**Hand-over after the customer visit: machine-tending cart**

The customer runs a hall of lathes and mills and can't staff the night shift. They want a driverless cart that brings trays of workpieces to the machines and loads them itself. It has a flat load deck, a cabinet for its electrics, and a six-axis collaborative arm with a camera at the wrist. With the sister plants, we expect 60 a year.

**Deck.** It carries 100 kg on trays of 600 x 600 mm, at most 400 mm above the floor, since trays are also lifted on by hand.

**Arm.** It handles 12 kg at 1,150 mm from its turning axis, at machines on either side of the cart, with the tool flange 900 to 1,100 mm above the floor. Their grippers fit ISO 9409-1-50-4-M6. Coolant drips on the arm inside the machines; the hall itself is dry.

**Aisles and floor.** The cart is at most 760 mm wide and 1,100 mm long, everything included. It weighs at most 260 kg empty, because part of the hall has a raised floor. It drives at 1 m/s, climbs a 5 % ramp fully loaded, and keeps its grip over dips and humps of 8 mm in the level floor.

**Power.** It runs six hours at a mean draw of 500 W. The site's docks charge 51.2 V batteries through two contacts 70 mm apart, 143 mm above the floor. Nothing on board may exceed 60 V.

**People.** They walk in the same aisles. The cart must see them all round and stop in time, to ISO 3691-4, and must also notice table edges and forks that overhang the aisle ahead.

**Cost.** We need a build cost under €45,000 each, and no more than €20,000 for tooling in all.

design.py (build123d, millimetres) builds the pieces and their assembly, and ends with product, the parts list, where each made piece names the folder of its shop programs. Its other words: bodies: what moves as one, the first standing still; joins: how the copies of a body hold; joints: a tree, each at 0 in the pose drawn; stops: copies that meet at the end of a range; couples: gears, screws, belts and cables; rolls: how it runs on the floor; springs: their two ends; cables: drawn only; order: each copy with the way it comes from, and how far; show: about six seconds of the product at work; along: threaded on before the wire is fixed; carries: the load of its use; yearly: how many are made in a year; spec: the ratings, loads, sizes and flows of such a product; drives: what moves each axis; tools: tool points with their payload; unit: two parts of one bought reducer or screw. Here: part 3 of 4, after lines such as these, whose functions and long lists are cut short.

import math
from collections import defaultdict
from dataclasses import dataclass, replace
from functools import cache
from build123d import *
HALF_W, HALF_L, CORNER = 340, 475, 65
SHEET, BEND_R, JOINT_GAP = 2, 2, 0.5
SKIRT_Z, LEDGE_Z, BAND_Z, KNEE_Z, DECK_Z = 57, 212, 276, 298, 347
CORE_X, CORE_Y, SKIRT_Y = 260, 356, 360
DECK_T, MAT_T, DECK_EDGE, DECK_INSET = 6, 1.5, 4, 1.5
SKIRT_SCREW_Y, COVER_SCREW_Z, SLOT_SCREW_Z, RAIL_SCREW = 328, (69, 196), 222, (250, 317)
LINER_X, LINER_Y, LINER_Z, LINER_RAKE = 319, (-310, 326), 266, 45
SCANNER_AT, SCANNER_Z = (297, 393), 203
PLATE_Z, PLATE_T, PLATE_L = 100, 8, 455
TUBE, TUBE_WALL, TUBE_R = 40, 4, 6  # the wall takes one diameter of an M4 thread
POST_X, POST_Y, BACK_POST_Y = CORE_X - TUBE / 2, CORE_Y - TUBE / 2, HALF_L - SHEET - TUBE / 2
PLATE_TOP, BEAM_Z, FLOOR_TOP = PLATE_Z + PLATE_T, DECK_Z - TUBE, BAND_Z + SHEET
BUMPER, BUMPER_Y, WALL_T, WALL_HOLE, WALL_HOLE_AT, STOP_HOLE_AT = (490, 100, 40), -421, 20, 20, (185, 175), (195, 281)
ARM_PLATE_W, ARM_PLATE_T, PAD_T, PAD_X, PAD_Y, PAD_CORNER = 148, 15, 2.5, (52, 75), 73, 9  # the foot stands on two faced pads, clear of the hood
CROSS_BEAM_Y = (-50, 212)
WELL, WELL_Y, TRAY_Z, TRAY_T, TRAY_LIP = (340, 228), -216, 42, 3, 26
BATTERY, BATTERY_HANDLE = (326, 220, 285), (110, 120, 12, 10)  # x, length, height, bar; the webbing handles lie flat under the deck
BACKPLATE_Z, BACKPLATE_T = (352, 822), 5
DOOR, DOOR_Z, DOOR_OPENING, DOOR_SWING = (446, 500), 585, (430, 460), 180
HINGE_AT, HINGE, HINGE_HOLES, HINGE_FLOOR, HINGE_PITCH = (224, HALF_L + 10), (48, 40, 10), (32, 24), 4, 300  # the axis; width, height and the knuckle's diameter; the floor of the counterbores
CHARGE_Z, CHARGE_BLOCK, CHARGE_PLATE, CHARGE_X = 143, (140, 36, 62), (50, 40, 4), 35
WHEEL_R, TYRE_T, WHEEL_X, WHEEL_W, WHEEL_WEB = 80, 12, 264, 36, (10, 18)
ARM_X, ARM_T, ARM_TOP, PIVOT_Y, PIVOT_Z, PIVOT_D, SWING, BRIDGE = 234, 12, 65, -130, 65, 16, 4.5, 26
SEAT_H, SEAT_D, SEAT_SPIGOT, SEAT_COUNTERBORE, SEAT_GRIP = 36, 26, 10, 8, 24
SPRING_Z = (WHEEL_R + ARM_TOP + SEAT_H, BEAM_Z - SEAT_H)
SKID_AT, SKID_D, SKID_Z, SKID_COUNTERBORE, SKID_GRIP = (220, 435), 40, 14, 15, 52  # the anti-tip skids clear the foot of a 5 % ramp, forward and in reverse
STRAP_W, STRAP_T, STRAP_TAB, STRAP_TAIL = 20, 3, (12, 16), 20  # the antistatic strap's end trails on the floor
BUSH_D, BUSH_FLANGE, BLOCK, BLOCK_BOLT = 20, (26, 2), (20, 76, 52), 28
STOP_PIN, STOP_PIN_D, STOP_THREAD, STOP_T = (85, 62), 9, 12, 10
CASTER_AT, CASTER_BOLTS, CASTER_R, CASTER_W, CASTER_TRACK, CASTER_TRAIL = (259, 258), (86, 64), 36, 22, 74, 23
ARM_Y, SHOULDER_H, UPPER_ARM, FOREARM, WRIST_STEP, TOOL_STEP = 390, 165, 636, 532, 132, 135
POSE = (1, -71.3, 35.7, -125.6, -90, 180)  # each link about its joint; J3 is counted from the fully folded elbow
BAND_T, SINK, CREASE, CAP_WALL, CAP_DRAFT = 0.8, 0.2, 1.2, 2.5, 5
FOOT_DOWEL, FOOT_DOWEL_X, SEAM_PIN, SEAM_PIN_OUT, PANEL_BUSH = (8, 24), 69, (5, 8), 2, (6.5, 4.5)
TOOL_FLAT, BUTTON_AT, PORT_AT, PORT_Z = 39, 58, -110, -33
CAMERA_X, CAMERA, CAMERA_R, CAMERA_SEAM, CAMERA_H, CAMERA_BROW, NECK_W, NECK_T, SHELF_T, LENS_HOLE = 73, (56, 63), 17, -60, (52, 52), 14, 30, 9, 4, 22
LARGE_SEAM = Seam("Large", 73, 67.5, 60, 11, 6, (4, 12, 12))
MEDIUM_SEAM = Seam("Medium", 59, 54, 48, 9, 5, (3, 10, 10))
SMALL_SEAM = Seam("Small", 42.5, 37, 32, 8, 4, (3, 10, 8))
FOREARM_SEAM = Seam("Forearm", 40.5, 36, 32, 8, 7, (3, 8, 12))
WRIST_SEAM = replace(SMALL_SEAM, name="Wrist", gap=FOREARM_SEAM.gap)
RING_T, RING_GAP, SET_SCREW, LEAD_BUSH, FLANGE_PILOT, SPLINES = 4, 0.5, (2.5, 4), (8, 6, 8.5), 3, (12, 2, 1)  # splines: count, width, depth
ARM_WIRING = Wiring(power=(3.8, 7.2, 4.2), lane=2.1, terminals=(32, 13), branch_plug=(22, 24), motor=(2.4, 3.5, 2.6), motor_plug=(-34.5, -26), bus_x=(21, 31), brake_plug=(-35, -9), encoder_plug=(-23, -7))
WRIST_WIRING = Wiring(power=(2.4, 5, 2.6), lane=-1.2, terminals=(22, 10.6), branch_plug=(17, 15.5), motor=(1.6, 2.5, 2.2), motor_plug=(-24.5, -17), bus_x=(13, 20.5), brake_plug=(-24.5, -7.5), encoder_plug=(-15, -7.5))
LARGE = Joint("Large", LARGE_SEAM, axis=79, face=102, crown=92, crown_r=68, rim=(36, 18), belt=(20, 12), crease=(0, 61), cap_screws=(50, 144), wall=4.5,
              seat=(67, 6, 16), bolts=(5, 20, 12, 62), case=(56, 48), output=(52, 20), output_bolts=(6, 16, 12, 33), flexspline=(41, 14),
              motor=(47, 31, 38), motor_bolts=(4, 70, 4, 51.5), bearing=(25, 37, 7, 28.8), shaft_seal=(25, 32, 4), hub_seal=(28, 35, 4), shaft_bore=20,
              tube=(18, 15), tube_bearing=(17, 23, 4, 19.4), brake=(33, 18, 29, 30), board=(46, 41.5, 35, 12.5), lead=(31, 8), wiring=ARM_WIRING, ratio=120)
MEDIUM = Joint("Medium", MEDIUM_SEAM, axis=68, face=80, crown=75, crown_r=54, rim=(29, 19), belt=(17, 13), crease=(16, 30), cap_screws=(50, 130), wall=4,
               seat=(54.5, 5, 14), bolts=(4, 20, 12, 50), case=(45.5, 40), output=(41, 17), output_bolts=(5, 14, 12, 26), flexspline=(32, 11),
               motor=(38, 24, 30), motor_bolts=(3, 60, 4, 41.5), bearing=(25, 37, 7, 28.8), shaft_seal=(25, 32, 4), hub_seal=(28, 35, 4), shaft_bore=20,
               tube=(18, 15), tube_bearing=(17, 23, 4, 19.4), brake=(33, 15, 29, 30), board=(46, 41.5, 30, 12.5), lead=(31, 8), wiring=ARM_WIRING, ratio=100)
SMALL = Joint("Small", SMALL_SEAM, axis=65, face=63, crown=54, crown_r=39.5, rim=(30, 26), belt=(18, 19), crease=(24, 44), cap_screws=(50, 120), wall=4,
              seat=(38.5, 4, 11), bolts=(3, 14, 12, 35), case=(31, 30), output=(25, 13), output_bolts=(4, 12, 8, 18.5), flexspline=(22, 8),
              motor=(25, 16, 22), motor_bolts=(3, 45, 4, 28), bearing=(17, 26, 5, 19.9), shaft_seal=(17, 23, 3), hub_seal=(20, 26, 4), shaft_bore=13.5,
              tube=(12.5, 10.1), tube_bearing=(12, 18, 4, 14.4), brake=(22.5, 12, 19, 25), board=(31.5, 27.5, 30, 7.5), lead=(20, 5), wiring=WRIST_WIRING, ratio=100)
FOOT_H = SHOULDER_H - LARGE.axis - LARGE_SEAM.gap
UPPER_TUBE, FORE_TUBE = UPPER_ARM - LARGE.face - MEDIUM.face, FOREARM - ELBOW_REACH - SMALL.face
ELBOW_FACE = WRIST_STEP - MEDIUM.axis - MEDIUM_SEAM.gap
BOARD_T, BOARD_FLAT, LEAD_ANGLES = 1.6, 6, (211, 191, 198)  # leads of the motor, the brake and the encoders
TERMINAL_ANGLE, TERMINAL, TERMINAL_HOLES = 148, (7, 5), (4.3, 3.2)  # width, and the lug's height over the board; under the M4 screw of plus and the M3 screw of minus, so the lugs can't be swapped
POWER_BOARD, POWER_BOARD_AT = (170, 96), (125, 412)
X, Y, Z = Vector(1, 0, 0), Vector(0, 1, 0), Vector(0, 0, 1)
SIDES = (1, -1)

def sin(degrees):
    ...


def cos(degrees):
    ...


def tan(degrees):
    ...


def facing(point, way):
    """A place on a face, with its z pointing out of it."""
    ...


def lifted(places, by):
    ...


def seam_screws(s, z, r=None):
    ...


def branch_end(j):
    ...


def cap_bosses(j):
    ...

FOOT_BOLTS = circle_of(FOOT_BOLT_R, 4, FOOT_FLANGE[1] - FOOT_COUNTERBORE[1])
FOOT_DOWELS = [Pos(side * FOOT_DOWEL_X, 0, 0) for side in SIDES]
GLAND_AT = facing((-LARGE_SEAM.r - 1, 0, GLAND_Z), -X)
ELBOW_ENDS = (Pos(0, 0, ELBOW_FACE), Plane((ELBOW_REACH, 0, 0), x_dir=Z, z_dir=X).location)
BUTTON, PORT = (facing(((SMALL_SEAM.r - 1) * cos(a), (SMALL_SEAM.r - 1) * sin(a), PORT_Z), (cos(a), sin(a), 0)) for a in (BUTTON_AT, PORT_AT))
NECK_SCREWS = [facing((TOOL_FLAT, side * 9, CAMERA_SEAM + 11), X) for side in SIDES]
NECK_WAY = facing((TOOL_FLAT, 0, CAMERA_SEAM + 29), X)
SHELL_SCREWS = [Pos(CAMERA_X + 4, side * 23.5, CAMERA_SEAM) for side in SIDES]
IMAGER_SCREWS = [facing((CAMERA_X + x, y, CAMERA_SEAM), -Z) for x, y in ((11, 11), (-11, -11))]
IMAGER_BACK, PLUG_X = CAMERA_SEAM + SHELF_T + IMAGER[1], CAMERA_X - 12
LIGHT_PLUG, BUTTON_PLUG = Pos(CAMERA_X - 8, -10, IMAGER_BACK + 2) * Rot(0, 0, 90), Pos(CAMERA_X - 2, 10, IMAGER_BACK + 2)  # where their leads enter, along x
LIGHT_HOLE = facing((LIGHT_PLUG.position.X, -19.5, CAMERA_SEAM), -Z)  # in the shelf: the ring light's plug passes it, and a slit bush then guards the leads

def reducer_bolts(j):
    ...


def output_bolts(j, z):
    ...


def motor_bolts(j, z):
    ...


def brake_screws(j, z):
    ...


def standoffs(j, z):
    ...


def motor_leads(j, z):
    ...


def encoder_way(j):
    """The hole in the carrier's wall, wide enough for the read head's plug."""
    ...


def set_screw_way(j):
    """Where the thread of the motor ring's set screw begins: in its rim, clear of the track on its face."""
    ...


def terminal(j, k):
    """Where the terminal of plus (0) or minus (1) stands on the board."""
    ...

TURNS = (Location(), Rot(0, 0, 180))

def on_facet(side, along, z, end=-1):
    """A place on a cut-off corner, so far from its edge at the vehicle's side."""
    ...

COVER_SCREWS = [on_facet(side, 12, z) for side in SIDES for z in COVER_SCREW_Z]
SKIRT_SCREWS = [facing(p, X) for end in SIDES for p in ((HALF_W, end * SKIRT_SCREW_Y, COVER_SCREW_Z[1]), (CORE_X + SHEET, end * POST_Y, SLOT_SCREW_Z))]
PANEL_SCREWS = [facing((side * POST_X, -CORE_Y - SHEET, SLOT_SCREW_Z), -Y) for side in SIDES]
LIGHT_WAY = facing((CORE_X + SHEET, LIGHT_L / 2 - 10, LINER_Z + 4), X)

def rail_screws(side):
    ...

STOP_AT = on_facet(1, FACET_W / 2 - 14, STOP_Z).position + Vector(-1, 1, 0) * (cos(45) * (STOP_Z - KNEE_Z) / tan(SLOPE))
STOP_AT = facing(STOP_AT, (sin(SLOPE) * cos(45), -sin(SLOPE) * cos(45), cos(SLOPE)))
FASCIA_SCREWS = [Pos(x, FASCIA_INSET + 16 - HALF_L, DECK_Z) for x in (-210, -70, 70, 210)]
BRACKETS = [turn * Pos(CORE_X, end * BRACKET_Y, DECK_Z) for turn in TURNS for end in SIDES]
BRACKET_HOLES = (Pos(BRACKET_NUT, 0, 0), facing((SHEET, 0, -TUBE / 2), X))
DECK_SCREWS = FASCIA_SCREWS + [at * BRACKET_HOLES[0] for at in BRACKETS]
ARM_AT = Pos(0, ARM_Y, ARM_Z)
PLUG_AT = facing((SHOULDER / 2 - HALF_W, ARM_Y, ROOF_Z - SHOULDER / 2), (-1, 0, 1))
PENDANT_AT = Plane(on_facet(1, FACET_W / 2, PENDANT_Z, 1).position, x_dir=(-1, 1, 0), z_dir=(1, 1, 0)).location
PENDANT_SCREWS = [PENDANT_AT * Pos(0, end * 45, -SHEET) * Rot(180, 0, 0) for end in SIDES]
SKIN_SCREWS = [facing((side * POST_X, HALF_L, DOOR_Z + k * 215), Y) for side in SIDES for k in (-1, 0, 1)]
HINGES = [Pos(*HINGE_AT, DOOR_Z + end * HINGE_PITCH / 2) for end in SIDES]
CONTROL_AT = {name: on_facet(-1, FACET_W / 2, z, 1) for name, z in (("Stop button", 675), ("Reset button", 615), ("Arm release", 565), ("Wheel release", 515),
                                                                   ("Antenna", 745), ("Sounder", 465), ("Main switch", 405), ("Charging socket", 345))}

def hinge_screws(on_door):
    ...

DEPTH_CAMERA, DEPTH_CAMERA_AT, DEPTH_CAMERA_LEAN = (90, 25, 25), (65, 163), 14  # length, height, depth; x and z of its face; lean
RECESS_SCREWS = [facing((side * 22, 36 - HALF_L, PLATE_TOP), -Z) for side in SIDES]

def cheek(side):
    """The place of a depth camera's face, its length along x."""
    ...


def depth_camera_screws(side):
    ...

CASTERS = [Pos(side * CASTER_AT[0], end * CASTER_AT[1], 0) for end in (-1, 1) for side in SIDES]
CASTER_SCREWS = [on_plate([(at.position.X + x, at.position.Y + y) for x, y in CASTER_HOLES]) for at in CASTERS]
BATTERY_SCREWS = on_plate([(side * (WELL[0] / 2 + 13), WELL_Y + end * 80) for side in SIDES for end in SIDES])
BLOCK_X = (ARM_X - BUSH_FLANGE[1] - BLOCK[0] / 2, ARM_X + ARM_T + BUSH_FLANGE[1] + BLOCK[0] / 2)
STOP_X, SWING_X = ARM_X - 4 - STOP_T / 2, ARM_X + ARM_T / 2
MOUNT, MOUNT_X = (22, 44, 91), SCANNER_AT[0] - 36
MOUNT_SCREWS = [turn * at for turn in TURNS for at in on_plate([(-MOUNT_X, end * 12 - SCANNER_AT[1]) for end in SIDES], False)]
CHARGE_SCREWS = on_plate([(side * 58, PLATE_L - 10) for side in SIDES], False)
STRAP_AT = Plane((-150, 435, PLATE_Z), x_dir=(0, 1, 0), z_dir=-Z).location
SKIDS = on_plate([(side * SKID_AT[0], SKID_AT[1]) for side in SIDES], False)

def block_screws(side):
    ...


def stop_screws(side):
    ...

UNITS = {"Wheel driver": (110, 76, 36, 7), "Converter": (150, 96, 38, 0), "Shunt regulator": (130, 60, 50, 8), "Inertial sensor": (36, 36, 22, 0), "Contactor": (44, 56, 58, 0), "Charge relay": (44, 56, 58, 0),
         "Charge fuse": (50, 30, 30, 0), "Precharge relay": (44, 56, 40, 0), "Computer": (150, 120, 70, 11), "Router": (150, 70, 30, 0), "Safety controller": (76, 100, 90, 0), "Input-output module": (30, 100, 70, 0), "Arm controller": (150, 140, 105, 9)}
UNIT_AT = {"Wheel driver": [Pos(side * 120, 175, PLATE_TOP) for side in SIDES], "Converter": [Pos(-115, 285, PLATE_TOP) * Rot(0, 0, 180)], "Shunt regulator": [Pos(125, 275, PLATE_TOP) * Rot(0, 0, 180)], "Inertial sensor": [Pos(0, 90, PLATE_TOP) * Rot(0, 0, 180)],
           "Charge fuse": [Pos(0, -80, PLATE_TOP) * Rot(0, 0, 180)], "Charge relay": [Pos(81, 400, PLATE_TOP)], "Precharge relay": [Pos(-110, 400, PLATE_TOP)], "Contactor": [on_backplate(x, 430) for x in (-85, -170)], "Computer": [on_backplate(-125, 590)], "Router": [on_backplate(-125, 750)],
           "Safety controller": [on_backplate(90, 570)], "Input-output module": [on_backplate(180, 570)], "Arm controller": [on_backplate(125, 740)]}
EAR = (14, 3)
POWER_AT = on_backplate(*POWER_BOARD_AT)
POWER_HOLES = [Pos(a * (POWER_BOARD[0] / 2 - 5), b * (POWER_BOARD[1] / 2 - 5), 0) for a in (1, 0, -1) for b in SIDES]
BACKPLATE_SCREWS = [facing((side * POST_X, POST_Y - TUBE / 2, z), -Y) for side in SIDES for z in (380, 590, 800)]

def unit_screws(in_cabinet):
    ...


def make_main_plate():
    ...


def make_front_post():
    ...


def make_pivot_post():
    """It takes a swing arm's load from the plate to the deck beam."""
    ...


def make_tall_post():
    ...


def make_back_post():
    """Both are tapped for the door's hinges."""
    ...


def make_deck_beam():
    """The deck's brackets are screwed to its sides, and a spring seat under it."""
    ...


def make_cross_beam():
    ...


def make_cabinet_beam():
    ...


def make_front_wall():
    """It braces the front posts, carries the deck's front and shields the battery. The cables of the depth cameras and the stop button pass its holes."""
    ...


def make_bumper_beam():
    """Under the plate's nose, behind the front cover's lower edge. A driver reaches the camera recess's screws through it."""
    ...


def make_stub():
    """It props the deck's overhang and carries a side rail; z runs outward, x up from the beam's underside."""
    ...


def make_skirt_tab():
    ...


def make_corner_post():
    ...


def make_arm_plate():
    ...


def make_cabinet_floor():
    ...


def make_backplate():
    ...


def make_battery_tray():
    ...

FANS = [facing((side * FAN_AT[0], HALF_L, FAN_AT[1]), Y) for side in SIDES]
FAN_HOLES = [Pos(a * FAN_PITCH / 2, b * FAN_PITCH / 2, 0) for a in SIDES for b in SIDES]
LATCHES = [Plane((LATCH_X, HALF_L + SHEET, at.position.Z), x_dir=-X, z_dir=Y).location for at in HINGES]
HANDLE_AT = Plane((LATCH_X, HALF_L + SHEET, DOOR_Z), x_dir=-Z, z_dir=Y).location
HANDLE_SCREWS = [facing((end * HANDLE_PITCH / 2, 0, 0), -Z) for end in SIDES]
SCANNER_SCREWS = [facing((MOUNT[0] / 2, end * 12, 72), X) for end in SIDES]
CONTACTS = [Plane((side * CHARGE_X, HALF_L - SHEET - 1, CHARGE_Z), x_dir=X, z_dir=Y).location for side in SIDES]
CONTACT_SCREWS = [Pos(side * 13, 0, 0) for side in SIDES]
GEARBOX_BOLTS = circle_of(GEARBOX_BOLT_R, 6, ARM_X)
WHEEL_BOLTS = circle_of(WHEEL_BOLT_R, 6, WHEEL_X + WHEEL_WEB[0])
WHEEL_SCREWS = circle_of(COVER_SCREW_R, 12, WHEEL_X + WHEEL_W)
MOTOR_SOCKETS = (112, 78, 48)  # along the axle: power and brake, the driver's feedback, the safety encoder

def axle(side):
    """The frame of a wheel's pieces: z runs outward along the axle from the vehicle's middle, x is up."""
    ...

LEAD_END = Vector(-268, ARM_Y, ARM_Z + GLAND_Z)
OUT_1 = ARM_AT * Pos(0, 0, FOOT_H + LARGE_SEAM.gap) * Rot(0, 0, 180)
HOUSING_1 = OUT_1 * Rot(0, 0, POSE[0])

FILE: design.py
OUT_2 = HOUSING_1 * branch_end(LARGE) * Pos(0, 0, LARGE_SEAM.gap)
HOUSING_2 = OUT_2 * Rot(0, 0, POSE[1])
UPPER_AT = HOUSING_2 * branch_end(LARGE)
HOUSING_3 = UPPER_AT * Pos(0, 0, UPPER_TUBE) * Rot(180, 0, 0) * branch_end(MEDIUM).inverse()
OUT_3 = HOUSING_3 * Rot(0, 0, POSE[2])
ELBOW_AT = OUT_3 * Pos(0, 0, -MEDIUM_SEAM.gap - ELBOW_FACE)
FOREARM_AT = ELBOW_AT * ELBOW_ENDS[1]
HOUSING_4 = FOREARM_AT * Pos(0, 0, FORE_TUBE) * Rot(0, 180, 0) * branch_end(SMALL).inverse()
OUT_4 = HOUSING_4 * Rot(0, 0, POSE[3])
HOUSING_5 = OUT_4 * Pos(0, 0, -SMALL_SEAM.gap) * branch_end(SMALL).inverse()
OUT_5 = HOUSING_5 * Rot(0, 0, POSE[4])
HOUSING_6 = OUT_5 * Pos(0, 0, -SMALL_SEAM.gap) * branch_end(SMALL).inverse()
OUT_6 = HOUSING_6 * Rot(0, 0, POSE[5])
TOOL_AT = OUT_6 * Pos(0, 0, -SMALL_SEAM.gap)

# ---- Building it up: every copy gets its place and its body here, in the order of assembly
# Every screw goes in with medium threadlocker. Those that clamp a reducer are class 12.9, and carry three times its rated torque by friction.

places, bodies, joins, screw_sizes = defaultdict(list), defaultdict(list, frame=[]), [], {}
SCREW_NAMES = {"ISO4762": "Cap screw", "ISO7380": "Button screw", "ISO10642": "Countersunk screw", "TAPPING": "Tapping screw"}


def copy(piece, body, at=Location()):
    places[piece].append(at)
    bodies[body].append(f"{piece}-{len(places[piece])}")
    return bodies[body][-1]


def way(at, local=Z):
    return (at * Pos(local)).position - at.position


def put(names, come=None, travel=0):
    step = {"put": [names] if isinstance(names, str) else list(names)}
    return step | ({"from": [round(v, 6) for v in Vector(come).normalized()], "travel": travel} if come is not None else {})


def group(name, steps, come=None, travel=0):
    return [{"group": name, "steps": steps}, put("@" + name, come, travel)]


def screws(kind, d, length, body, holes, grip=0.0, travel=0):
    """Steps that drive a screw into each hole, those of one direction together; grip lifts the heads off the holes."""
    size = f"{d}x{length}" if kind == "TAPPING" else f"M{d}x{length}"
    piece, ways = f"{SCREW_NAMES[kind]} {size}", defaultdict(list)
    screw_sizes[piece] = f"{kind} {size}"
    for at in lifted(holes, grip):
        ways[tuple(round(v, 5) + 0 for v in way(at))].append(copy(piece, body, at))
    return [put(names, come, travel or length + 3) for come, names in ways.items()]


def join(how, a, *others):
    joins.extend([a, b, how] for b in others)


def weld_frame():
    plate, bumper, wall, beams, talls, rear = *(copy(name, "frame") for name in ("Main plate", "Bumper beam", "Front wall")), [], [], []
    steps = [put(plate), put(bumper, -Z, 20)]
    join("weld", plate, bumper, wall)
    for side in SIDES:
        front = copy("Front post", "frame", Pos(side * POST_X, -POST_Y, PLATE_TOP) * Rot(0, 0, 45 * side - 45))
        talls.append(copy("Tall post", "frame", Pos(side * POST_X, POST_Y, PLATE_TOP)))
        prop = copy("Pivot post", "frame", Pos(side * POST_X, PIVOT_Y, PLATE_TOP))
        beams.append(copy("Deck beam", "frame", Pos(side * POST_X, -CORE_Y, BEAM_Z + TUBE / 2) * Rot(-90, 0, 0)))
        rear.append(copy("Cabinet beam", "frame", Pos(side * POST_X, CORE_Y, FLOOR_TOP + TUBE / 2) * Rot(-90, 0, 0)))
        stubs = [copy("Rail stub", "frame", Plane((side * CORE_X, end * RAIL_SCREW[0], BEAM_Z), x_dir=Z, z_dir=X * side).location) for end in SIDES]
        tabs = [copy("Skirt tab", "frame", Pos(side * (HALF_W - SHEET), end * SKIRT_SCREW_Y, 0) * Rot(0, 0, 90 * side)) for end in SIDES]
        corners = [copy("Corner post", "frame", turn * Pos((on_facet(side, 12, 0) * Pos(0, 0, -SHEET)).position) * Rot(0, 0, 45 * side)) for turn in TURNS]
        join("weld", plate, front, prop, talls[-1], *tabs, *corners)  # MAG fillets throughout
        join("weld", beams[-1], front, prop, talls[-1], *stubs)
        join("weld", wall, front, beams[-1])
        join("weld", rear[-1], talls[-1])
        steps += [put([front, prop, talls[-1]], Z, 30), put(beams[-1], Z, 50), put(rear[-1], Y, 30), put(stubs, X * side, 30), put(tabs + corners, Z, 70)]
    crosses = [copy("Cross beam", "frame", Pos(TUBE / 2 - POST_X, y, BEAM_Z + TUBE / 2) * Rot(0, 90, 0)) for y in CROSS_BEAM_Y]
    backs = [copy("Back post", "frame", Pos(side * POST_X, BACK_POST_Y, FLOOR_TOP + TUBE)) for side in SIDES]
    floor, top = copy("Cabinet floor", "frame"), copy("Arm plate", "frame")
    for beam, short, back in zip(beams, rear, backs):
        join("weld", beam, *crosses)
        join("weld", short, back, floor)
    join("weld", top, *talls, *backs)
    return steps + [put(wall, -Y, 30), put(crosses, Z, 50), put(backs, Z, 30), put(floor, Y, 170), put(top, Z, 30)]


def fit_caster(k):
    at, holes = CASTERS[k - 1], CASTER_SCREWS[k - 1]
    wheels = [copy("Caster wheel", f"caster {k} wheel {n}", at * Pos(CASTER_TRAIL, end * CASTER_TRACK / 2, CASTER_R) * Rot(90, 0, 0)) for n, end in enumerate(SIDES, 1)]
    nuts = [copy("Lock nut M8", "frame", hole * Pos(0, 0, -PLATE_T - 6) * Rot(180, 0, 0)) for hole in holes]
    beside = [{"put": pair, "path": [[0, 0, -12], [30 * side, 0, 0]]} for pair, side in zip((nuts[:2], nuts[2:]), SIDES)]
    return [put([copy("Caster plate", "frame", at), copy("Caster fork", f"caster {k}", at), *wheels], -Z, 70), *screws("ISO4762", 8, 25, "frame", holes), *beside]


def fit_spring_seat(body, at):
    return [put(copy("Spring seat", body, at), way(at), 10), *screws("ISO4762", 4, 30, body, [at], SEAT_GRIP)]


def fit_drive(side, name):
    swing, wheel, at, out = f"{name} swing arm", f"{name} wheel", axle(side), X * side
    arm, shaft = copy("Swing arm", swing, Pos(side * SWING_X, 0, WHEEL_R)), copy("Pivot shaft", swing, Pos(side * SWING_X, PIVOT_Y, PIVOT_Z) * Rot(0, 90, 0))
    rim, tyre = copy("Wheel", wheel, at), copy("Tyre", wheel, at)
    steps = [put(arm), put(shaft, out, 40), *fit_spring_seat(swing, Pos(side * SWING_X, 0, WHEEL_R + ARM_TOP)), put(copy("Wheel spring", swing, Pos(side * SWING_X, 0, SPRING_Z[0])), Z, 15),
             put([copy("Wheel motor", swing, at), copy("Gearbox output", wheel, at)], -out, 60), *screws("ISO4762", 5, 20, swing, [at * p for p in GEARBOX_BOLTS], ARM_T)]
    for k, (x, inward) in enumerate(zip(BLOCK_X, (out, -out)), 1):
        centre = Vector(side * x, PIVOT_Y, PIVOT_Z)
        pillow, bush = copy("Pivot block", "frame", Pos(centre)), copy("Pivot bush", "frame", facing(centre + inward * BLOCK[0] / 2, inward))
        join("press", pillow, bush)
        steps += group(f"{name} pivot block {k}", [put(pillow), put(bush, inward, 25)], -inward, 25)
    steps += [*group(f"{name} tyred wheel", [put(rim), put(tyre, out, 40)], out, 30), *screws("ISO4762", 6, 16, wheel, [at * p for p in WHEEL_BOLTS], WHEEL_WEB[1] - WHEEL_WEB[0]),
              put(copy("Wheel cover", wheel, at), out, 10), *screws("ISO7380", 3, 8, wheel, [at * p for p in WHEEL_SCREWS], SHEET)]
    pin = copy("Stop pin", swing, facing((side * (ARM_X + ARM_T), STOP_PIN[0], WHEEL_R + STOP_PIN[1]), out))
    join("press", arm, shaft)  # the bushes' flanges shut the shaft in as well
    join("glue", rim, tyre)
    return [put(copy("Stop plate", "frame", Pos(side * STOP_X, 0, WHEEL_R)), Z, 20), *screws("ISO4762", 5, 14, "frame", stop_screws(side)), *fit_spring_seat("frame", facing((side * SWING_X, 0, BEAM_Z), -Z)),
            *group(f"{name} drive", steps, -Z, 190), *screws("ISO4762", 8, 60, "frame", block_screws(side), BLOCK[2]), put(pin, out, 32)]  # a jack under the wheel squeezes the spring for the pin

def fit_units(in_cabinet):
    names = [copy(name, "frame", at) for name in UNITS for at in UNIT_AT[name] if (at.position.Z > DECK_Z) == in_cabinet]
    return [put(names, Y if in_cabinet else Z, 170 if in_cabinet else 60), *screws("ISO4762", 4, 8 if in_cabinet else 10, "frame", unit_screws(in_cabinet), EAR[1], 170 if in_cabinet else 70)]


def fit_chassis():
    steps = [put(copy("Battery tray", "frame"), Z, 80), put(copy("Battery", "frame"), Z, 320), *screws("ISO4762", 6, 14, "frame", BATTERY_SCREWS, TRAY_T + 4), *fit_units(False)]
    for k, turn in enumerate(TURNS):
        at = turn * Pos(-MOUNT_X, -SCANNER_AT[1], PLATE_TOP)
        steps += group(f"scanner {k + 1}", [put(copy("Scanner mount", "frame", at)), put(copy("Scanner", "frame", turn * Pos(-SCANNER_AT[0], -SCANNER_AT[1], SCANNER_Z)), way(at, -X), 20),
                                            *screws("ISO4762", 4, 30, "frame", [at * p for p in SCANNER_SCREWS])], way(at, X - Y), 150)
    cameras = [put(copy("Camera recess", "frame"))]
    for side in SIDES:
        cameras += [put(copy("Depth camera", "frame", cheek(side)), way(cheek(side)), 28), *screws("ISO7380", 3, 6, "frame", depth_camera_screws(side))]
    contacts = [put(copy("Charging block", "frame")), put([copy("Charging plate", "frame", at) for at in CONTACTS], Y, 10),
                *screws("ISO10642", 4, 16, "frame", [at * p for at in CONTACTS for p in CONTACT_SCREWS], CHARGE_PLATE[2] - SINK)]
    return [*steps, *screws("ISO4762", 6, 20, "frame", MOUNT_SCREWS), *group("depth cameras", cameras, Z, 20), *screws("TAPPING", 4.2, 16, "frame", RECESS_SCREWS, PLATE_T, BUMPER[2] + 20),
            *group("charging contacts", contacts, Z, 20), *screws("ISO4762", 5, 20, "frame", CHARGE_SCREWS), put(copy("Antistatic strap", "frame", STRAP_AT), -Z, 20), *screws("ISO7380", 6, 10, "frame", [STRAP_AT], STRAP_T),
            put([copy("Tail skid", "frame", at) for at in SKIDS], -Z, 20), *screws("ISO4762", 8, 60, "frame", SKIDS, SKID_GRIP)]


def panel_control(kind, at):
    head, contacts = copy(kind, "frame", at), copy(f"{kind} body", "frame", at * Pos(0, 0, -SHEET))
    return [put(head, way(at), 20), put(contacts, -way(at), 120)]


def fit_cabinet_skin():
    hood, front, back = (copy(name, "frame") for name in ("Cabinet hood", "Cabinet front", "Cabinet back"))
    join("weld", hood, front, back)  # TIG, ground smooth
    bush = copy("Panel bush", "frame", PENDANT_AT * Rot(180, 0, 0))
    dowels = [copy("Dowel", "frame", ARM_AT * at * Pos(0, 0, -PAD_T - ARM_PLATE_T)) for at in FOOT_DOWELS]
    join("glue", back, bush)
    join("press", "Arm plate-1", *dowels)
    skin = [put(hood), put(front, -Y, 20), put(back, Y, 80), put(bush, -way(PENDANT_AT), 5), put(copy("Pendant", "frame", PENDANT_AT), way(PENDANT_AT), 20), *screws("ISO7380", 4, 8, "frame", PENDANT_SCREWS),
            put(copy("Arm plug", "frame"), way(PLUG_AT), 20), put(copy("Plug nut", "frame", PLUG_AT * Pos(0, 0, -SHEET - 5)), -way(PLUG_AT), 12)]
    for kind, at in CONTROL_AT.items():
        skin += panel_control(kind, at)
    return [put(copy("Backplate", "frame"), -Y, 30), *screws("ISO10642", 4, 10, "frame", BACKPLATE_SCREWS, BACKPLATE_T - SINK), put(dowels, Z, 30), *group("cabinet skin", skin, Z, 590),
            *screws("ISO7380", 4, 8, "frame", SKIN_SCREWS)]


def fit_cabinet_inside():
    holes = [POWER_AT * at for at in POWER_HOLES]
    return [*fit_units(True), put([copy("Standoff 10", "frame", at) for at in holes], Y, 15), put(copy("Power board", "frame", POWER_AT * Pos(0, 0, 10)), Y, 60), *screws("ISO7380", 3, 6, "frame", holes, 10 + BOARD_T)]


def fit_door():
    """The door is hooked in by its cams and swung home. Each leaf has 0.25 of play a side on its screws, and is tightened with the door shut."""
    door, nuts = copy("Door", "door"), [copy("Clinch nut", "door", at * Pos(0, 0, -SHEET) * Rot(180, 0, 0)) for at in hinge_screws(True)]
    join("press", door, *nuts)
    steps = [put(door), put(nuts, -Y, 8), put([copy("Fan", "door", at) for at in FANS], -Y, 20), *screws("ISO7380", 4, 10, "door", [fan * p for fan in FANS for p in FAN_HOLES], SHEET),
             put(copy("Door handle", "door", HANDLE_AT), Y, 10), *screws("ISO7380", 4, 8, "door", [HANDLE_AT * p for p in HANDLE_SCREWS], SHEET),
             put([copy("Latch housing", "door", at) for at in LATCHES], Y, 45), put([copy("Latch nut", "door", at) for at in lifted(LATCHES, -SHEET - 5)], -Y, 40),
             put([copy("Latch cam", f"latch {k}", at) for k, at in enumerate(LATCHES, 1)], -Y, 45),
             *(put([copy("Door leaf", "door", at), copy("Post leaf", "frame", at)], Y, 10) for at in HINGES), *screws("ISO4762", 4, 10, "door", hinge_screws(True), HINGE_FLOOR)]
    hung = {"put": ["@door"], "turn": {"at": [-DOOR[0] / 2, HALF_L, DOOR_Z], "axis": [0, 0, 1], "angle": 2}, "path": [[25, 0, 0], [0, 80, 0]]}
    return [{"group": "door", "steps": steps}, hung, *screws("ISO4762", 4, 10, "frame", hinge_screws(False), HINGE_FLOOR)]


def fit_covers():
    steps = []
    for turn, side, end, name in zip(TURNS, SIDES, ("Front", "Rear"), ("Right", "Left")):
        steps += [put(copy("Slot panel", "frame", turn), -Y * side, 5), *screws("ISO7380", 4, 8, "frame", [turn * p for p in PANEL_SCREWS])]
        skirt, liner, strip = copy("Skirt", "frame", turn), copy(f"{name} liner", "frame"), copy("Light strip", "frame", Pos(side * (CORE_X + SHEET + 1), 0, LINER_Z))
        wall, top = copy(f"{end} cover", "frame", turn), copy(f"{end} cover top", "frame", turn)
        bush = copy("Panel bush", "frame", turn * LIGHT_WAY * Rot(180, 0, 0))
        join("glue", skirt, liner, strip, bush)  # elastic glue
        join("weld", wall, top)  # TIG stitches from inside, 20 long at a pitch of 80
        steps += [*group(f"{name.lower()} skirt", [put(skirt), put(bush, -X * side, 5), put(liner, (side, 0, 1), 20), put(strip, X * side, 10)], X * side, 90), *screws("ISO7380", 4, 8, "frame", [turn * p for p in SKIRT_SCREWS]),
                  *group(f"{end.lower()} cover", [put(wall), put(top, Z, 10)], -Y * side, 125), *screws("ISO7380", 4, 8, "frame", [turn * p for p in COVER_SCREWS])]
    fascia, deck, mat = (copy(name, "frame") for name in ("Fascia", "Deck", "Mat"))
    brackets = [copy("Deck bracket", "frame", at) for at in BRACKETS]
    nuts = [copy("Clinch nut", "frame", at * Pos(0, 0, -SHEET) * Rot(180, 0, 0)) for at in DECK_SCREWS]
    for sheet, nut in zip([fascia] * len(FASCIA_SCREWS) + brackets, nuts):
        join("press", sheet, nut)
    join("glue", deck, mat)
    top = [put(deck), put([fascia, *brackets], -Z, 10), put(nuts, -Z, 8), *panel_control("Stop button", STOP_AT), *screws("ISO10642", 4, 12, "frame", DECK_SCREWS, DECK_T - SINK), put(mat, Z, 10)]
    steps += [*group("deck", top, Z, 90), *screws("ISO7380", 4, 8, "frame", [at * BRACKET_HOLES[1] for at in BRACKETS])]
    for side, name in zip(SIDES, ("Right", "Left")):
        steps += [put(copy(f"{name} rail", "frame"), X * side, 25), *screws("ISO7380", 4, 8, "frame", rail_screws(side))]
    return steps


def fit_seam_pin(s, at, body, male):
    """The pin in a spigot whose socket stands at that place."""
    pin = copy("Seam pin", body, at * facing((s.socket + SEAM_PIN_OUT - SEAM_PIN[1], 0, -s.band / 2), X))
    join("press", male, pin)
    return put(pin, way(at, X), SEAM_PIN[1] + 3)


def build_joint(n, j, housing_name, at, out, fixed, moving):
    """Joint n as a group: its housing stands at that place on the body fixed, its flange at out on the body moving."""
    size, rotor, up = j.name, f"rotor {n}", way(at)
    new = lambda piece, body, place=at: copy(f"{size} {piece}", body, place)
    here = lambda holes: [at * p for p in holes]
    shaft, magnets, shield, case, stator = new("rotor shaft", rotor), new("rotor", rotor), new("shield", fixed), new("motor case", fixed), new("stator", fixed)
    number, thin = ("6803", "6701") if j is SMALL else ("6805", "6703")
    bearing = lambda name, body, z: (copy(f"Bearing {name} inner", body, at * Pos(0, 0, z)), copy(f"Bearing {name} outer", fixed, at * Pos(0, 0, z)))
    pairs, steady = [bearing(number, rotor, z) for z in (j.bearing_z, j.back_z)], bearing(thin, moving, j.tube_bearing_z)
    reducer = new("reducer case", fixed), new("flexspline", moving, out), new("wave generator", rotor)
    seals = copy(f"Shaft seal {j.shaft_seal[0]}", fixed, at * Pos(0, 0, j.case[1] - 1)), copy(f"Shaft seal {j.hub_seal[0]}", moving, out * Pos(0, 0, j.output[1] - 1) * Rot(180, 0, 0))
    brake, motor_ring = (new("brake", fixed), new("brake disc", rotor), new("brake hub", rotor)), new("motor ring", rotor)
    flange, tube, output_ring = new("output flange", moving, out), new("encoder tube", moving, out), new("output ring", moving)
    carrier, head, bush = new("encoder carrier", fixed), new("encoder head", fixed), copy("Lead bush", fixed, at * encoder_way(j) * Pos(0, 0, -LEAD_BUSH[2]))
    join("press", shaft, pairs[0][0], pairs[1][0])
    join("press", shield, seals[0])
    join("press", reducer[1], seals[1])
    join("glue", shaft, magnets, reducer[2])  # retaining compound, which also seals the hub; the flat carries the wave generator's torque
    join("glue", shield, pairs[0][1])
    join("glue", case, stator, pairs[1][1])
    join("glue", tube, flange, output_ring)
    join("glue", carrier, head, steady[1])
    join("glue", carrier, bush)
    hole, wall = at * set_screw_way(j), j.rings_r[0] - j.flat
    drive = [put(reducer), put(seals[1], -up, j.output[1]), put(shield, up, 10), put(seals[0], up, 20),
             *group(f"J{n} rotor", [put(shaft), put(magnets, up, 80), put(pairs[0], -up, 35), put(pairs[1], up, 45)], up, 40),
             *group(f"J{n} stator", [put(case), put(stator, -up, 50)], up, 90), *screws("ISO4762", *j.motor_bolts[:2], fixed, here(motor_bolts(j, j.motor_top))),
             put(brake, up, 30), put(motor_ring, up, 10), put(copy("Set screw", rotor, hole * Pos(0, 0, SET_SCREW[1] - wall)), way(hole), wall + 3)]
    output = [put(flange), put(tube, up, 20), fit_seam_pin(j.seam, out * Pos(0, 0, -j.seam.gap), moving, flange)]
    steps = [put(copy(housing_name, fixed, at)), *group(f"J{n} drive", drive, -up, j.brake_top + 10), *screws("ISO4762", *j.bolts[:2], fixed, here(reducer_bolts(j))),
             *group(f"J{n} output", output, -up, j.tube_top + 5), *screws("ISO4762", *j.output_bolts[:2], moving, [out * p for p in output_bolts(j, -j.seam.gap - 1)]),
             put(output_ring, up, 40),
             *group(f"J{n} encoder", [put(carrier), put(steady, -up, 20), put(head, -up, 15), put(bush, way(at * encoder_way(j)), 12)], up, 50), *screws("ISO4762", 3, j.brake[3], fixed, here(brake_screws(j, j.brake_top + 6))),
             put([copy(f"Standoff {j.board[2]}", fixed, p) for p in here(standoffs(j, j.motor_top))], up, 55),
             put(copy("Wrist drive board" if j is SMALL else "Arm drive board", fixed, at * Pos(0, 0, j.board_z)), up, 30), *screws("ISO7380", 3, 6, fixed, here(standoffs(j, j.board_z + BOARD_T)))]
    return {"group": f"J{n}", "steps": steps}


def fit_caps():
    """The caps go on last, when the arm stands on its foot and every lead is on its board. Each is bedded in silicone at its rim and its screws."""
    steps = []
    for j, _, at, _, body, _ in JOINTS:
        steps += [put(copy(f"{j.name} cap", body, at), way(at), 70), *screws("ISO4762", 3, 10, body, [at * p for p in cap_bosses(j)], 4, 60)]
    return steps


def close_seam(s, at, body, female, male, arriving, toward):
    """The rubber ring, the link that arrives, the screws and the band, at the socket that stands at that place. toward is 1 if the spigot arrives, -1 if the socket does. The band is bedded in silicone, which shuts the pin's slot and the screw holes."""
    size, tube = "Small" if s is WRIST_SEAM else s.name, "flange" not in male
    ring = copy(f"{s.name} seal ring", body, at)
    band = copy(f"{size} {'tube' if tube else 'screw'} band", body, at)
    join("press", male, ring)  # stretched onto the collar
    join("clamp", female, band)
    come = way(at) * toward
    return [put(ring, come, 25), put(arriving, come, 30), *screws("ISO10642", *s.screw[:2], body, [at * p for p in seam_screws(s, -s.band / 2)], -SINK), {"put": [band], "in_place": "opened"}]


JOINTS = ((LARGE, "Large housing", HOUSING_1, OUT_1, "link 1", "frame"), (LARGE, "Large housing", HOUSING_2, OUT_2, "link 2", "link 1"), (MEDIUM, "Medium housing", HOUSING_3, OUT_3, "link 2", "link 3"),
          (SMALL, "Small housing", HOUSING_4, OUT_4, "link 3", "link 4"), (SMALL, "Small housing", HOUSING_5, OUT_5, "link 4", "link 5"), (SMALL, "Small housing", HOUSING_6, OUT_6, "link 5", "link 6"))


def build_tool_end():
    fittings = (put(copy(name, "link 6", TOOL_AT * at), way(TOOL_AT * at), 15) for name, at in (("Teach button", BUTTON), ("Tool port", PORT)))
    return {"group": "tool end", "steps": [put(copy("Tool end", "link 6", TOOL_AT)), *fittings]}


def fit_camera():
    body, up, front = "link 6", way(TOOL_AT), way(TOOL_AT, X)
    here = lambda holes: [TOOL_AT * p for p in holes]
    hood, light = copy("Camera hood", body, TOOL_AT), copy("Ring light", body, TOOL_AT * Pos(CAMERA_X, 0, CAMERA_SEAM - CAMERA_H[1]))
    bracket, bush = copy("Camera bracket", body, TOOL_AT), copy("Cable bush", body, TOOL_AT * NECK_WAY)
    join("glue", hood, light)
    guard = copy("Lead bush", body, TOOL_AT * LIGHT_HOLE * Pos(0, 0, -LEAD_BUSH[2]))
    join("glue", bracket, bush, guard)
    return [put(bracket, front, 15), put(bush, front, 12), *screws("ISO4762", 4, 16, body, here(NECK_SCREWS), NECK_T), put(copy("Imager", body, TOOL_AT), up, 50), *screws("ISO7380", 3, 8, body, here(IMAGER_SCREWS)),
            put(guard, -up, 12), *group("camera hood", [put(hood), put(light, up, 55)], -up, 45), put(copy("Camera head", body, TOOL_AT), up, 45), *screws("TAPPING", 2.9, 19, body, here([p * Rot(180, 0, 0) for p in SHELL_SCREWS]), 4)]


def build_arm():
    foot = [put(copy("Foot", "frame", ARM_AT)), put(copy("Gland", "frame", ARM_AT * GLAND_AT), -X, 15)]
    parts = [*(build_joint(n, *joint) for n, joint in enumerate(JOINTS, 1)), build_tool_end()]
    upper, elbow, fore = copy("Upper arm", "link 2", UPPER_AT), copy("Elbow", "link 3", ELBOW_AT), copy("Forearm", "link 3", FOREARM_AT)
    for name, link, body, ends in (("upper arm", upper, "link 2", ((LARGE_SEAM, UPPER_AT), (MEDIUM_SEAM, HOUSING_3 * branch_end(MEDIUM)))), ("forearm", fore, "link 3", ((FOREARM_SEAM, FOREARM_AT), (WRIST_SEAM, HOUSING_4 * branch_end(SMALL))))):
        parts.append({"group": name, "steps": [put(link), *(fit_seam_pin(s, at, body, link) for s, at in ends)]})
    mounting = close_seam(LARGE_SEAM, ARM_AT * Pos(0, 0, FOOT_H), "frame", "Foot-1", "Large output flange-1", "@arm", 1)
    steps = [*parts, put("@J1")]
    for seam in ((LARGE_SEAM, HOUSING_1 * branch_end(LARGE), "link 1", "Large housing-1", "Large output flange-2", "@J2", 1),
                 (LARGE_SEAM, UPPER_AT, "link 2", "Large housing-2", upper, "@upper arm", 1),
                 (MEDIUM_SEAM, HOUSING_3 * branch_end(MEDIUM), "link 2", "Medium housing-1", upper, "@J3", -1),
                 (MEDIUM_SEAM, ELBOW_AT * ELBOW_ENDS[0], "link 3", elbow, "Medium output flange-1", elbow, -1),
                 (FOREARM_SEAM, FOREARM_AT, "link 3", elbow, fore, "@forearm", 1),
                 (WRIST_SEAM, HOUSING_4 * branch_end(SMALL), "link 3", "Small housing-1", fore, "@J4", -1),
                 (SMALL_SEAM, HOUSING_5 * branch_end(SMALL), "link 4", "Small housing-2", "Small output flange-1", "@J5", -1),
                 (SMALL_SEAM, HOUSING_6 * branch_end(SMALL), "link 5", "Small housing-3", "Small output flange-2", "@J6", -1),
                 (SMALL_SEAM, TOOL_AT, "link 6", "Tool end-1", "Small output flange-3", "@tool end", -1)):
        steps += close_seam(*seam)
    return [*group("foot", foot, Z, 20), put([copy("Foot bolt", "frame", ARM_AT * at) for at in FOOT_BOLTS], Z, 35), {"group": "arm", "steps": steps + fit_camera()}, *mounting, *fit_caps()]


order = [*weld_frame(), *(step for k in range(1, 5) for step in fit_caster(k)), *fit_drive(1, "right"), *fit_drive(-1, "left"), *fit_chassis(), *fit_cabinet_skin(), *build_arm(), *fit_cabinet_inside(), *fit_door(), *fit_covers()]



def cable(d, colour, *corners):
    """A cable through corners (body, point), bent to three diameters at each."""
    through = []
    points = [Vector(p) for _, p in corners]
    ways = [(b - a).normalized() for a, b in zip(points, points[1:])]
    for k, (body, _) in enumerate(corners):
        before, after = ways[max(k - 1, 0)], ways[min(k, len(ways) - 1)]
        back = 3 * d * tan(before.get_angle(after) / 2) if (before - after).length > 1e-3 else 0
        for p, w in ((points[k] - before * back, before), (points[k] + after * back, after)):
            if not through or (p - Vector(through[-1][1])).length > 1:
                through.append([body, [round(v, 2) for v in p], [round(v, 4) for v in w]])
    return {"d": d, "finish": f"{colour} rubber", "through": through}


def on(body, at, *points):
    return [(body, (at * Pos(*p)).position) for p in points]


def fixed(*points):
    return [("frame", p) for p in points]


LINES = ("red", "black", "green", "blue")  # through the arm: plus, minus, bus, camera
SIGNAL_D, FOREARM_CORE, LEAD_D = 3, 2.9, 2


def lane(j, k):
    """Where line k lies in a joint's tube, with x toward the power terminals."""
    return (j.wiring.lane, -SIDES[k] * j.wiring.power[1] / 2) if k < 2 else ((0.4, -0.65)[k - 2] * j.tube[1] / 2, 0)


def over_board(j, k):
    return j.board_z + BOARD_T + (j.wiring.power[2] if k < 2 else (10.5, 12)[k - 2])


def through_tube(n, k):
    """From the output flange up the tube of joint n to its terminal or plug."""
    j, _, at, _, body, moving = JOINTS[n]
    (x, y), z, turn = lane(j, k), j.board_z + BOARD_T + TERMINAL[1] if k < 2 else over_board(j, k), at * Rot(0, 0, TERMINAL_ANGLE)
    start = on(moving, turn, (x, y, -j.seam.gap - 6)) + on(body, turn, (x, y, j.brake_top), (x, y, z))
    if k < 2:
        return start + on(body, at * Pos(0, 0, j.board_z) * terminal(j, k), (-TERMINAL[0] / 2, 0, TERMINAL[1]))
    return start + (on(body, at, (j.wiring.bus_x[0], 0, z)) if k == 2 else [])


def through_branch(n, k):
    """From its plug on the board of joint n, down beside the motor to the branch."""
    j, _, at, _, body, _ = JOINTS[n]
    w, z = j.wiring, over_board(j, k)
    start, y = (w.branch_plug[0], w.branch_plug[1] + SIDES[k] * w.power[1] / 2) if k < 2 else (w.bus_x[1], 0) if k == 2 else (None, -5)
    x = math.sqrt(((j.case[0] + j.room) / 2) ** 2 - y * y)
    return on(body, at, *([(start, y, z)] if start else []), (x, y, z), (x, y, j.axis))


def board_leads(j, at, body):
    """The leads of the motor, the brake and the read head rise round the board's edge, on the low side of the rim, to their plugs on its top."""
    w, top, runs = j.wiring, j.board_z + BOARD_T, []
    (d, pitch, height), (back, middle) = w.motor, w.motor_plug
    for k in (-1, 0, 1):
        x, y, _ = (motor_leads(j, 0)[0].position + Vector(cos(30 - 120 * k), sin(30 - 120 * k), 0) * (0.6 * d))
        riser, low = (back - (3.5 - k / 2) * d, middle - k * pitch), j.motor_top + 3 * d + 1
        runs.append(cable(d, "yellow", *on(body, at, (x, y, j.back_z - 2), (x, y, low), (*riser, low), (*riser, top + height), (back, riser[1], top + height))))
    for angle, r, z, plug, colour in ((LEAD_ANGLES[1], j.brake[0], j.brake_top - 5, w.brake_plug, "black"), (LEAD_ANGLES[2], j.rings_r[0] + RING_GAP, j.brake_top + 6.5, w.encoder_plug, "white")):
        start, riser = ((radius * cos(angle), radius * sin(angle)) for radius in (r, j.board[0] + 2.5))
        runs.append(cable(LEAD_D, colour, *on(body, at, (*start, z), (*riser, z), (*riser, top + 8), (*plug, top + 8))))
    return runs


def arm_cables():
    """Power and bus go from board to board; the camera's cable runs through."""
    runs = []
    for k, colour in enumerate(LINES):
        y, foot = 5 * k - 7.5, through_tube(0, k)
        gland = Vector(GLAND_AT.position.X + 9, ARM_Y + 2.2 * SIDES[k % 2], LEAD_END.Z + 2.2 * SIDES[k // 2])
        fore = [*on("link 3", ELBOW_AT, (0, y, 0)), *on("link 3", FOREARM_AT, (0, y, 0), (0, y, FORE_TUBE - 20))]
        upper = on("link 2", UPPER_AT, (0, y, 20), (0, y, UPPER_TUBE - 30))
        hops = [fixed(gland, (foot[0][1].X, foot[0][1].Y, gland.Z)) + foot, through_branch(0, k) + through_tube(1, k), through_branch(1, k) + upper + through_branch(2, k)[::-1],
                through_tube(2, k)[::-1] + fore + through_branch(3, k)[::-1], through_tube(3, k)[::-1] + through_branch(4, k)[::-1], through_tube(4, k)[::-1] + through_branch(5, k)[::-1]]
        if k < 2:  # the 48 V end at the last board
            runs += [cable(d, colour, *hop) for d, hop in zip([ARM_WIRING.power[0]] * 3 + [FOREARM_CORE] + [WRIST_WIRING.power[0]] * 2, hops)]
            continue
        last, end = through_tube(5, k)[::-1], PORT if k == 2 else NECK_WAY
        hops.append([*last, ("link 6", Vector(last[-1][1].X, last[-1][1].Y, (TOOL_AT * end).position.Z)), *on("link 6", TOOL_AT * end, *([(0, 0, -10)] if k == 2 else [(0, 0, -9), (0, 0, PLUG_X - TOOL_FLAT)]))])
        runs += [cable(SIGNAL_D, colour, *hop) for hop in (hops if k == 2 else [sum(hops, [])])]
    for j, _, at, _, body, _ in JOINTS:
        runs += board_leads(j, at, body)
    for side, colour in zip(SIDES, ("red", "black")):  # the ring light's two leads, up through the shelf; the teach button's two, through the bush
        x, y, z = LIGHT_HOLE.position + X * (0.7 * side)
        runs.append(cable(1.2, colour, *on("link 6", TOOL_AT, (x, -12.5, z + 9 - CAMERA_H[1]), (x, -12.5, z - 30), (x, y, z - 12), (x, y, LIGHT_PLUG.position.Z)), *on("link 6", TOOL_AT * LIGHT_PLUG, (0, -0.7 * side, 0))))
        back, z = [(r * cos(BUTTON_AT), r * sin(BUTTON_AT), PORT_Z + 2 * side) for r in (SMALL_SEAM.r - 11, 20)], NECK_WAY.position.Z + 0.7 * side
        runs.append(cable(1.2, colour, *on("link 6", TOOL_AT, *back, (22, 2.1, z), (TOOL_FLAT + NECK_T + 3, 2.1, z)), *on("link 6", TOOL_AT * BUTTON_PLUG, (-6, 0.7 * side, 0), (0, 0.7 * side, 0))))
    return runs


# Terminals of the power board, along its lower and its upper edge: x on the board
POWER_TERMINALS = {"Battery minus": (70, -1), "Battery plus": (54, -1), "Converter": (35, -1), "Arm bus": (14, -1), "Left wheel": (-16, -1), "Right wheel": (-38, -1), "Shunt": (-60, -1),
                   "To contactors": (70, 1), "From contactors": (54, 1), "24 V in": (34, 1), "Controls": (16, 1), "Drive logic": (-16, 1), "Arm": (-38, 1), "Auxiliary": (-60, 1)}
DUCT_Y = POST_Y - TUBE / 2 + 18


def from_board(name, clear):
    x, edge = POWER_TERMINALS[name]
    return on("frame", POWER_AT, (x, edge * (POWER_BOARD[1] / 2 - 1), 18), (x, edge * (POWER_BOARD[1] / 2 + clear), 18))


def from_unit(name, x, clear, height=18, k=0):
    edge = -UNITS[name][1] / 2 - 8
    return on("frame", UNIT_AT[name][k], (x, edge, height), (x, edge - clear, height))


def then(corners, *moves):
    """The run goes on from its last corner, one coordinate at a time."""
    corners = list(corners)
    for axis, value in moves:
        p = list(corners[-1][1])
        p["xyz".index(axis)] = value
        corners.append(("frame", Vector(*p)))
    return corners


def linked(a, b, *moves):
    """Two ends, and the way between them; the last coordinates of the way are those of the second end."""
    corners, goal = then(a, *((axis, value if value is not None else tuple(b[-1][1])["xyz".index(axis)]) for axis, value in moves)), b[::-1]
    return corners + (goal[1:] if (Vector(corners[-1][1]) - Vector(goal[0][1])).length < 1 else goal)


def from_control(name, rise=0):
    """From the back of a control to the gap between the posts."""
    at = Pos(0, 0, rise) * CONTROL_AT[name]
    return on("frame", at, (0, 0, -SHEET - 42), (0, 0, -SHEET - 54))


def fan_lead(k):
    """Along the door to its hinged edge, down beside the hinges' axis, where it twists, and through a slack loop to the power board."""
    (x, _, z), y, edge = FANS[k].position, HALF_L - 5 - 4 * k, DOOR_OPENING[0] / 2 - 16
    on_door = on("door", Location(), (x, HALF_L - 25, z), (x, HALF_L - 37, z), (x, HALF_L - 37, 520), (x, y, 560), (x, y, 660), (edge, y, 790), (edge, y, 760))
    return on_door + linked(fixed((edge + 6, y - 30, 450), (edge + 6, y - 30, 380), (edge + 6, y - 70, 380)), from_board("Auxiliary", 12), ("z", None), ("x", None))

def vehicle_cables():
    safety, computer, arm, module = "Safety controller", "Computer", "Arm controller", "Input-output module"
    duct, pack = lambda x: (("x", x), ("z", None)), WELL_Y + BATTERY[1] / 2 + 18
    runs = [
        (8, "red", linked(fixed((0, pack, 240), (0, DUCT_Y, 240)), from_control("Main switch", -7), ("z", None), ("y", None))),
        (8, "red", linked(from_control("Main switch", 7), from_board("Battery plus", 52), ("x", None), ("z", None))),
        (8, "black", linked(fixed((16, pack, 240), (16, 0, 240), (55, 100, 240)), from_board("Battery minus", 124))),
        (8, "red", linked(from_board("To contactors", 26), from_unit("Contactor", -8, 50), ("x", 5), ("z", None))),
        (8, "red", linked(from_unit("Contactor", 8, 25), from_unit("Contactor", -8, 25, k=1))),
        (8, "red", linked(from_unit("Contactor", 8, 60, k=1), from_board("From contactors", 40), ("x", -22), ("z", None))),
        *((3, "red", linked(from_unit("Precharge relay", -10 * side, 16 + 5 * side), from_unit("Contactor", 14 * side, 170 + 10 * side, 32 - 5 * side, 1), ("z", None), ("x", None))) for side in SIDES),
        (4, "grey", linked(from_unit("Precharge relay", 0, 14, 30), from_unit(safety, -18, 30, 10), ("z", 260), ("x", -44), ("z", None))),
        (4, "orange", linked(from_board("Drive logic", 20), from_unit(arm, -30, 14, 10), ("x", 208), ("z", None))),
        (4, "orange", linked(from_board("Arm bus", 14), from_unit(arm, -40, 20, 10), ("y", 365), ("x", 204), ("z", None))),
        (3, "black", linked(from_control("Antenna"), from_unit("Router", 60, 26, 22), ("x", None), ("z", None))),
        (3, "grey", linked(from_control("Sounder"), from_unit(module, -8, 36, 34), ("x", None), ("y", None))),
        (7, "red", linked(from_board("Arm", 26), from_unit(arm, -10, 25), ("x", 214), ("z", None))),
        (6, "orange", linked(from_board("Converter", 60), from_unit("Converter", -30, 32, 14), ("x", -85), ("z", 195), ("y", None))),
        (5, "orange", linked(from_unit("Converter", 30, 26, 14), from_board("24 V in", 18), ("z", 185), ("y", DUCT_Y), ("z", 295), ("x", 12), ("z", None))),
        (6, "orange", linked(from_board("Shunt", 165), from_unit("Shunt regulator", 20, 30), ("x", 105))),
        (4, "orange", linked(from_board("Controls", 26), from_unit(safety, 6, 26))),
        (4, "orange", linked(from_board("Controls", 40), from_unit(computer, -60, 22))),
        (3, "orange", linked(from_board("Controls", 33), from_unit("Router", -64, 12, 10), ("x", -22), ("z", None))),
        (4, "orange", linked(from_board("Auxiliary", 16), from_unit(module, -5, 14))),
        *((4, "grey", linked(from_unit(safety, 26 - 8 * k, 14 + 6 * k, 34), from_unit("Contactor", 0, 14 + 20 * k, 34, k), *duct(-10 - 6 * k))) for k in (0, 1)),
        (4, "grey", linked(from_unit(safety, -26, 14, 34), from_unit(module, 5, 14, 34))),
        (4, "grey", linked(from_unit(safety, 10, 14, 10), from_unit(arm, 50, 14, 10), *duct(20))),
        (5, "blue", linked(from_unit(computer, -45, 32, 34), from_unit(arm, 30, 16, 34), *duct(-14))),
        (5, "blue", linked(from_unit(computer, -30, 16, 10), from_unit("Router", -20, 16, 10), *duct(-28))),
        (5, "blue", linked(from_unit(computer, -15, 22, 34), from_unit(safety, 32, 50, 10), ("x", 0), ("z", None))),
        (5, "blue", linked(from_unit("Router", -35, 22, 22), from_unit(module, 8, 20, 10), ("x", -8), ("z", None))),
        (4, "green", linked(fixed((-18, pack, 248), (-18, 20, 248)), from_unit(computer, 8, 26, 26), ("x", -44), ("y", None), ("z", None))),
        (13, "black", fixed((GLAND_AT.position.X + 9, ARM_Y, LEAD_END.Z), LEAD_END)),
        (11, "black", linked(on("frame", PLUG_AT, (0, 0, -10), (0, 0, -70)), from_unit(arm, 62, 34, 30), ("z", 700), ("x", -20), ("z", None))),
        (4, "black", linked(on("frame", PENDANT_AT, (0, 0, 0), (0, 0, -50)), from_unit(arm, -50, 14, 34), ("z", None), ("y", 380), ("x", None))),
        (6, "red", linked(fixed((-12, pack, 232)), from_unit("Charge fuse", 12, 24), ("y", None))),
        (6, "red", linked(from_control("Charging socket"), from_unit("Charge fuse", 0, 44), ("x", -52), ("y", 345), ("z", 176), ("y", 120), ("x", None), ("y", None))),
        (3, "yellow", linked(from_control("Charging socket", 8), from_unit(safety, 22, 32, 34), ("x", 16), ("z", None), ("y", None))),
    ]
    plus, minus = (on("frame", at, (0, 0, 0), (0, 0, y - at.position.Y)) for at, y in zip(CONTACTS, (340, 348)))  # soldered to the docking plates
    runs += [(6, "red", linked(plus, from_unit("Charge relay", -8, 24, CHARGE_Z - PLATE_TOP))), (6, "red", linked(from_unit("Charge relay", 8, 40), from_unit("Charge fuse", -9, 44), ("z", 168), ("x", None), ("y", None))),
             (6, "black", linked(minus, from_unit("Charge fuse", -17, 64), ("z", 184), ("x", None), ("y", None))),
             (3, "grey", linked(from_unit("Charge relay", -16, 12, 24), from_unit(module, 6, 48, 18), ("z", 264), ("x", -4), ("z", None))),
             (4, "grey", linked(from_unit("Charge relay", 16, 22, 32), from_unit(module, 0, 42, 26), ("z", 270), ("x", 2), ("z", None)))]
    for k, name in enumerate(("Stop button", "Reset button", "Arm release", "Wheel release")):
        runs.append((4, "yellow", linked(from_control(name), from_unit(safety, 18 - 16 * k, 26, 26), ("x", 24 - 8 * k), ("z", None), ("y", None))))
    runs.append((4, "yellow", linked(on("frame", STOP_AT, (0, 0, -SHEET - 42), (0, 0, -SHEET - 60)), from_unit(safety, 30, 40, 26), ("x", STOP_HOLE_AT[0]), ("y", DUCT_Y + 8), ("x", 30), ("z", None))))
    for k, side in enumerate(SIDES):
        name = ("right", "left")[k]
        runs.append((7, "orange", linked(from_board(f"{name.capitalize()} wheel", 110 + 20 * k), from_unit("Wheel driver", 40, 22, 28, k), ("y", None))))
        runs.append((4, "green", linked(from_unit(computer, 20 + 12 * k, 14, 26), from_unit("Wheel driver", -44 * side, 13, 12, k), ("x", -32 + 6 * k), ("z", 200), ("y", None), ("x", None))))
        runs.append((4, "grey", linked(from_unit(safety, -30 + 6 * k, 34, 18), from_unit("Wheel driver", -32 * side, 20, 22, k), ("x", 36 - 6 * k), ("z", 210), ("y", None), ("x", None))))
        runs.append((3, "orange", linked(from_board("Drive logic", 10 + 4 * k), from_unit("Wheel driver", -20 * side, 27, 10, k), ("x", 26 - 6 * k), ("z", 192), ("y", None), ("x", None))))
        for d, x in zip((7, 5), MOTOR_SOCKETS):
            plug = from_unit("Wheel driver", side * (x + 14 - 120), 22, 18, k)
            runs.append((d, "orange" if d > 5 else "green", [*plug, ("frame", (side * (x + 14), 70, 185)), (f"{name} swing arm", (side * x, 0, 185)), (f"{name} swing arm", (side * x, 0, WHEEL_R + 46))]))
        rise = [(f"{name} swing arm", (side * MOTOR_SOCKETS[2], 0, z)) for z in (WHEEL_R + 46, 200)]
        runs.append((4, "green", linked([*rise, ("frame", (side * MOTOR_SOCKETS[2], 100, 230))], from_unit(safety, 14 + 6 * k, 46, 18), ("y", DUCT_Y + 14), ("x", 22 - 6 * k), ("z", None))))
        runs.append((4, "black", linked(on("frame", cheek(side), (0, 0, 1 - DEPTH_CAMERA[2]), (0, 0, -DEPTH_CAMERA[2] - 22)), from_unit(computer, 44 + 12 * k, 14, 18),
                                        ("y", -385), ("z", WALL_HOLE_AT[1]), ("x", side * WALL_HOLE_AT[0]), ("y", -300), ("z", 288), ("y", 20), ("x", side * 20), ("y", None), ("z", None))))
        runs.append((4, "white", linked(fixed((side * (CORE_X + SHEET + 1), side * LIGHT_WAY.position.Y, LINER_Z + 4), (side * 200, side * LIGHT_WAY.position.Y, LINER_Z + 4)), from_unit(module, 4 * side, 28, 26),
                                        ("z", 296), ("y", DUCT_Y + 8), ("x", 8), ("z", None))))
        runs.append((3, "black", fan_lead(k)))
        runs.append((5, "yellow", linked(on("frame", TURNS[k], (-SCANNER_AT[0], 25 - SCANNER_AT[1], 180), (-SCANNER_AT[0], -292, 180)), from_unit(safety, -4 - 10 * k, 22, 18), ("x", -200 * side), ("z", 220), ("y", DUCT_Y), ("x", -16), ("z", None))))
        runs.append((5, "blue", linked(on("frame", TURNS[k], (10 - SCANNER_AT[0], 25 - SCANNER_AT[1], 172), (10 - SCANNER_AT[0], -284, 172)), from_unit("Router", 15 * k - 5, 28 + 7 * k, 22), ("x", -208 * side), ("z", 228), ("y", DUCT_Y + 7), ("x", -28), ("z", None))))
    runs.append((3, "grey", linked(from_unit("Inertial sensor", 0, 20, 12), from_unit(computer, 0, 14, 10), ("y", None), ("x", -38), ("z", None))))
    return [cable(d, colour, *corners) for d, colour, corners in runs]


if __name__ == "__main__":
    assembly = Compound(children=[
        *[at * make_main_plate() for at in places["Main plate"]],  # Main plate
        *[at * make_front_post() for at in places["Front post"]],  # Front post
        *[at * make_pivot_post() for at in places["Pivot post"]],  # Pivot post
        *[at * make_tall_post() for at in places["Tall post"]],  # Tall post
        *[at * make_back_post() for at in places["Back post"]],  # Back post
        *[at * make_deck_beam() for at in places["Deck beam"]],  # Deck beam
        *[at * make_cross_beam() for at in places["Cross beam"]],  # Cross beam
        *[at * make_front_wall() for at in places["Front wall"]],  # Front wall
        *[at * make_bumper_beam() for at in places["Bumper beam"]],  # Bumper beam
        *[at * make_cabinet_beam() for at in places["Cabinet beam"]],  # Cabinet beam
        *[at * make_skirt_tab() for at in places["Skirt tab"]],  # Skirt tab
        *[at * make_corner_post() for at in places["Corner post"]],  # Corner post
        *[at * make_arm_plate() for at in places["Arm plate"]],  # Arm plate
        *[at * make_cabinet_floor() for at in places["Cabinet floor"]],  # Cabinet floor
        *[at * make_stub() for at in places["Rail stub"]],  # Rail stub
        *[at * make_backplate() for at in places["Backplate"]],  # Backplate
        *[at * make_battery_tray() for at in places["Battery tray"]],  # Battery tray
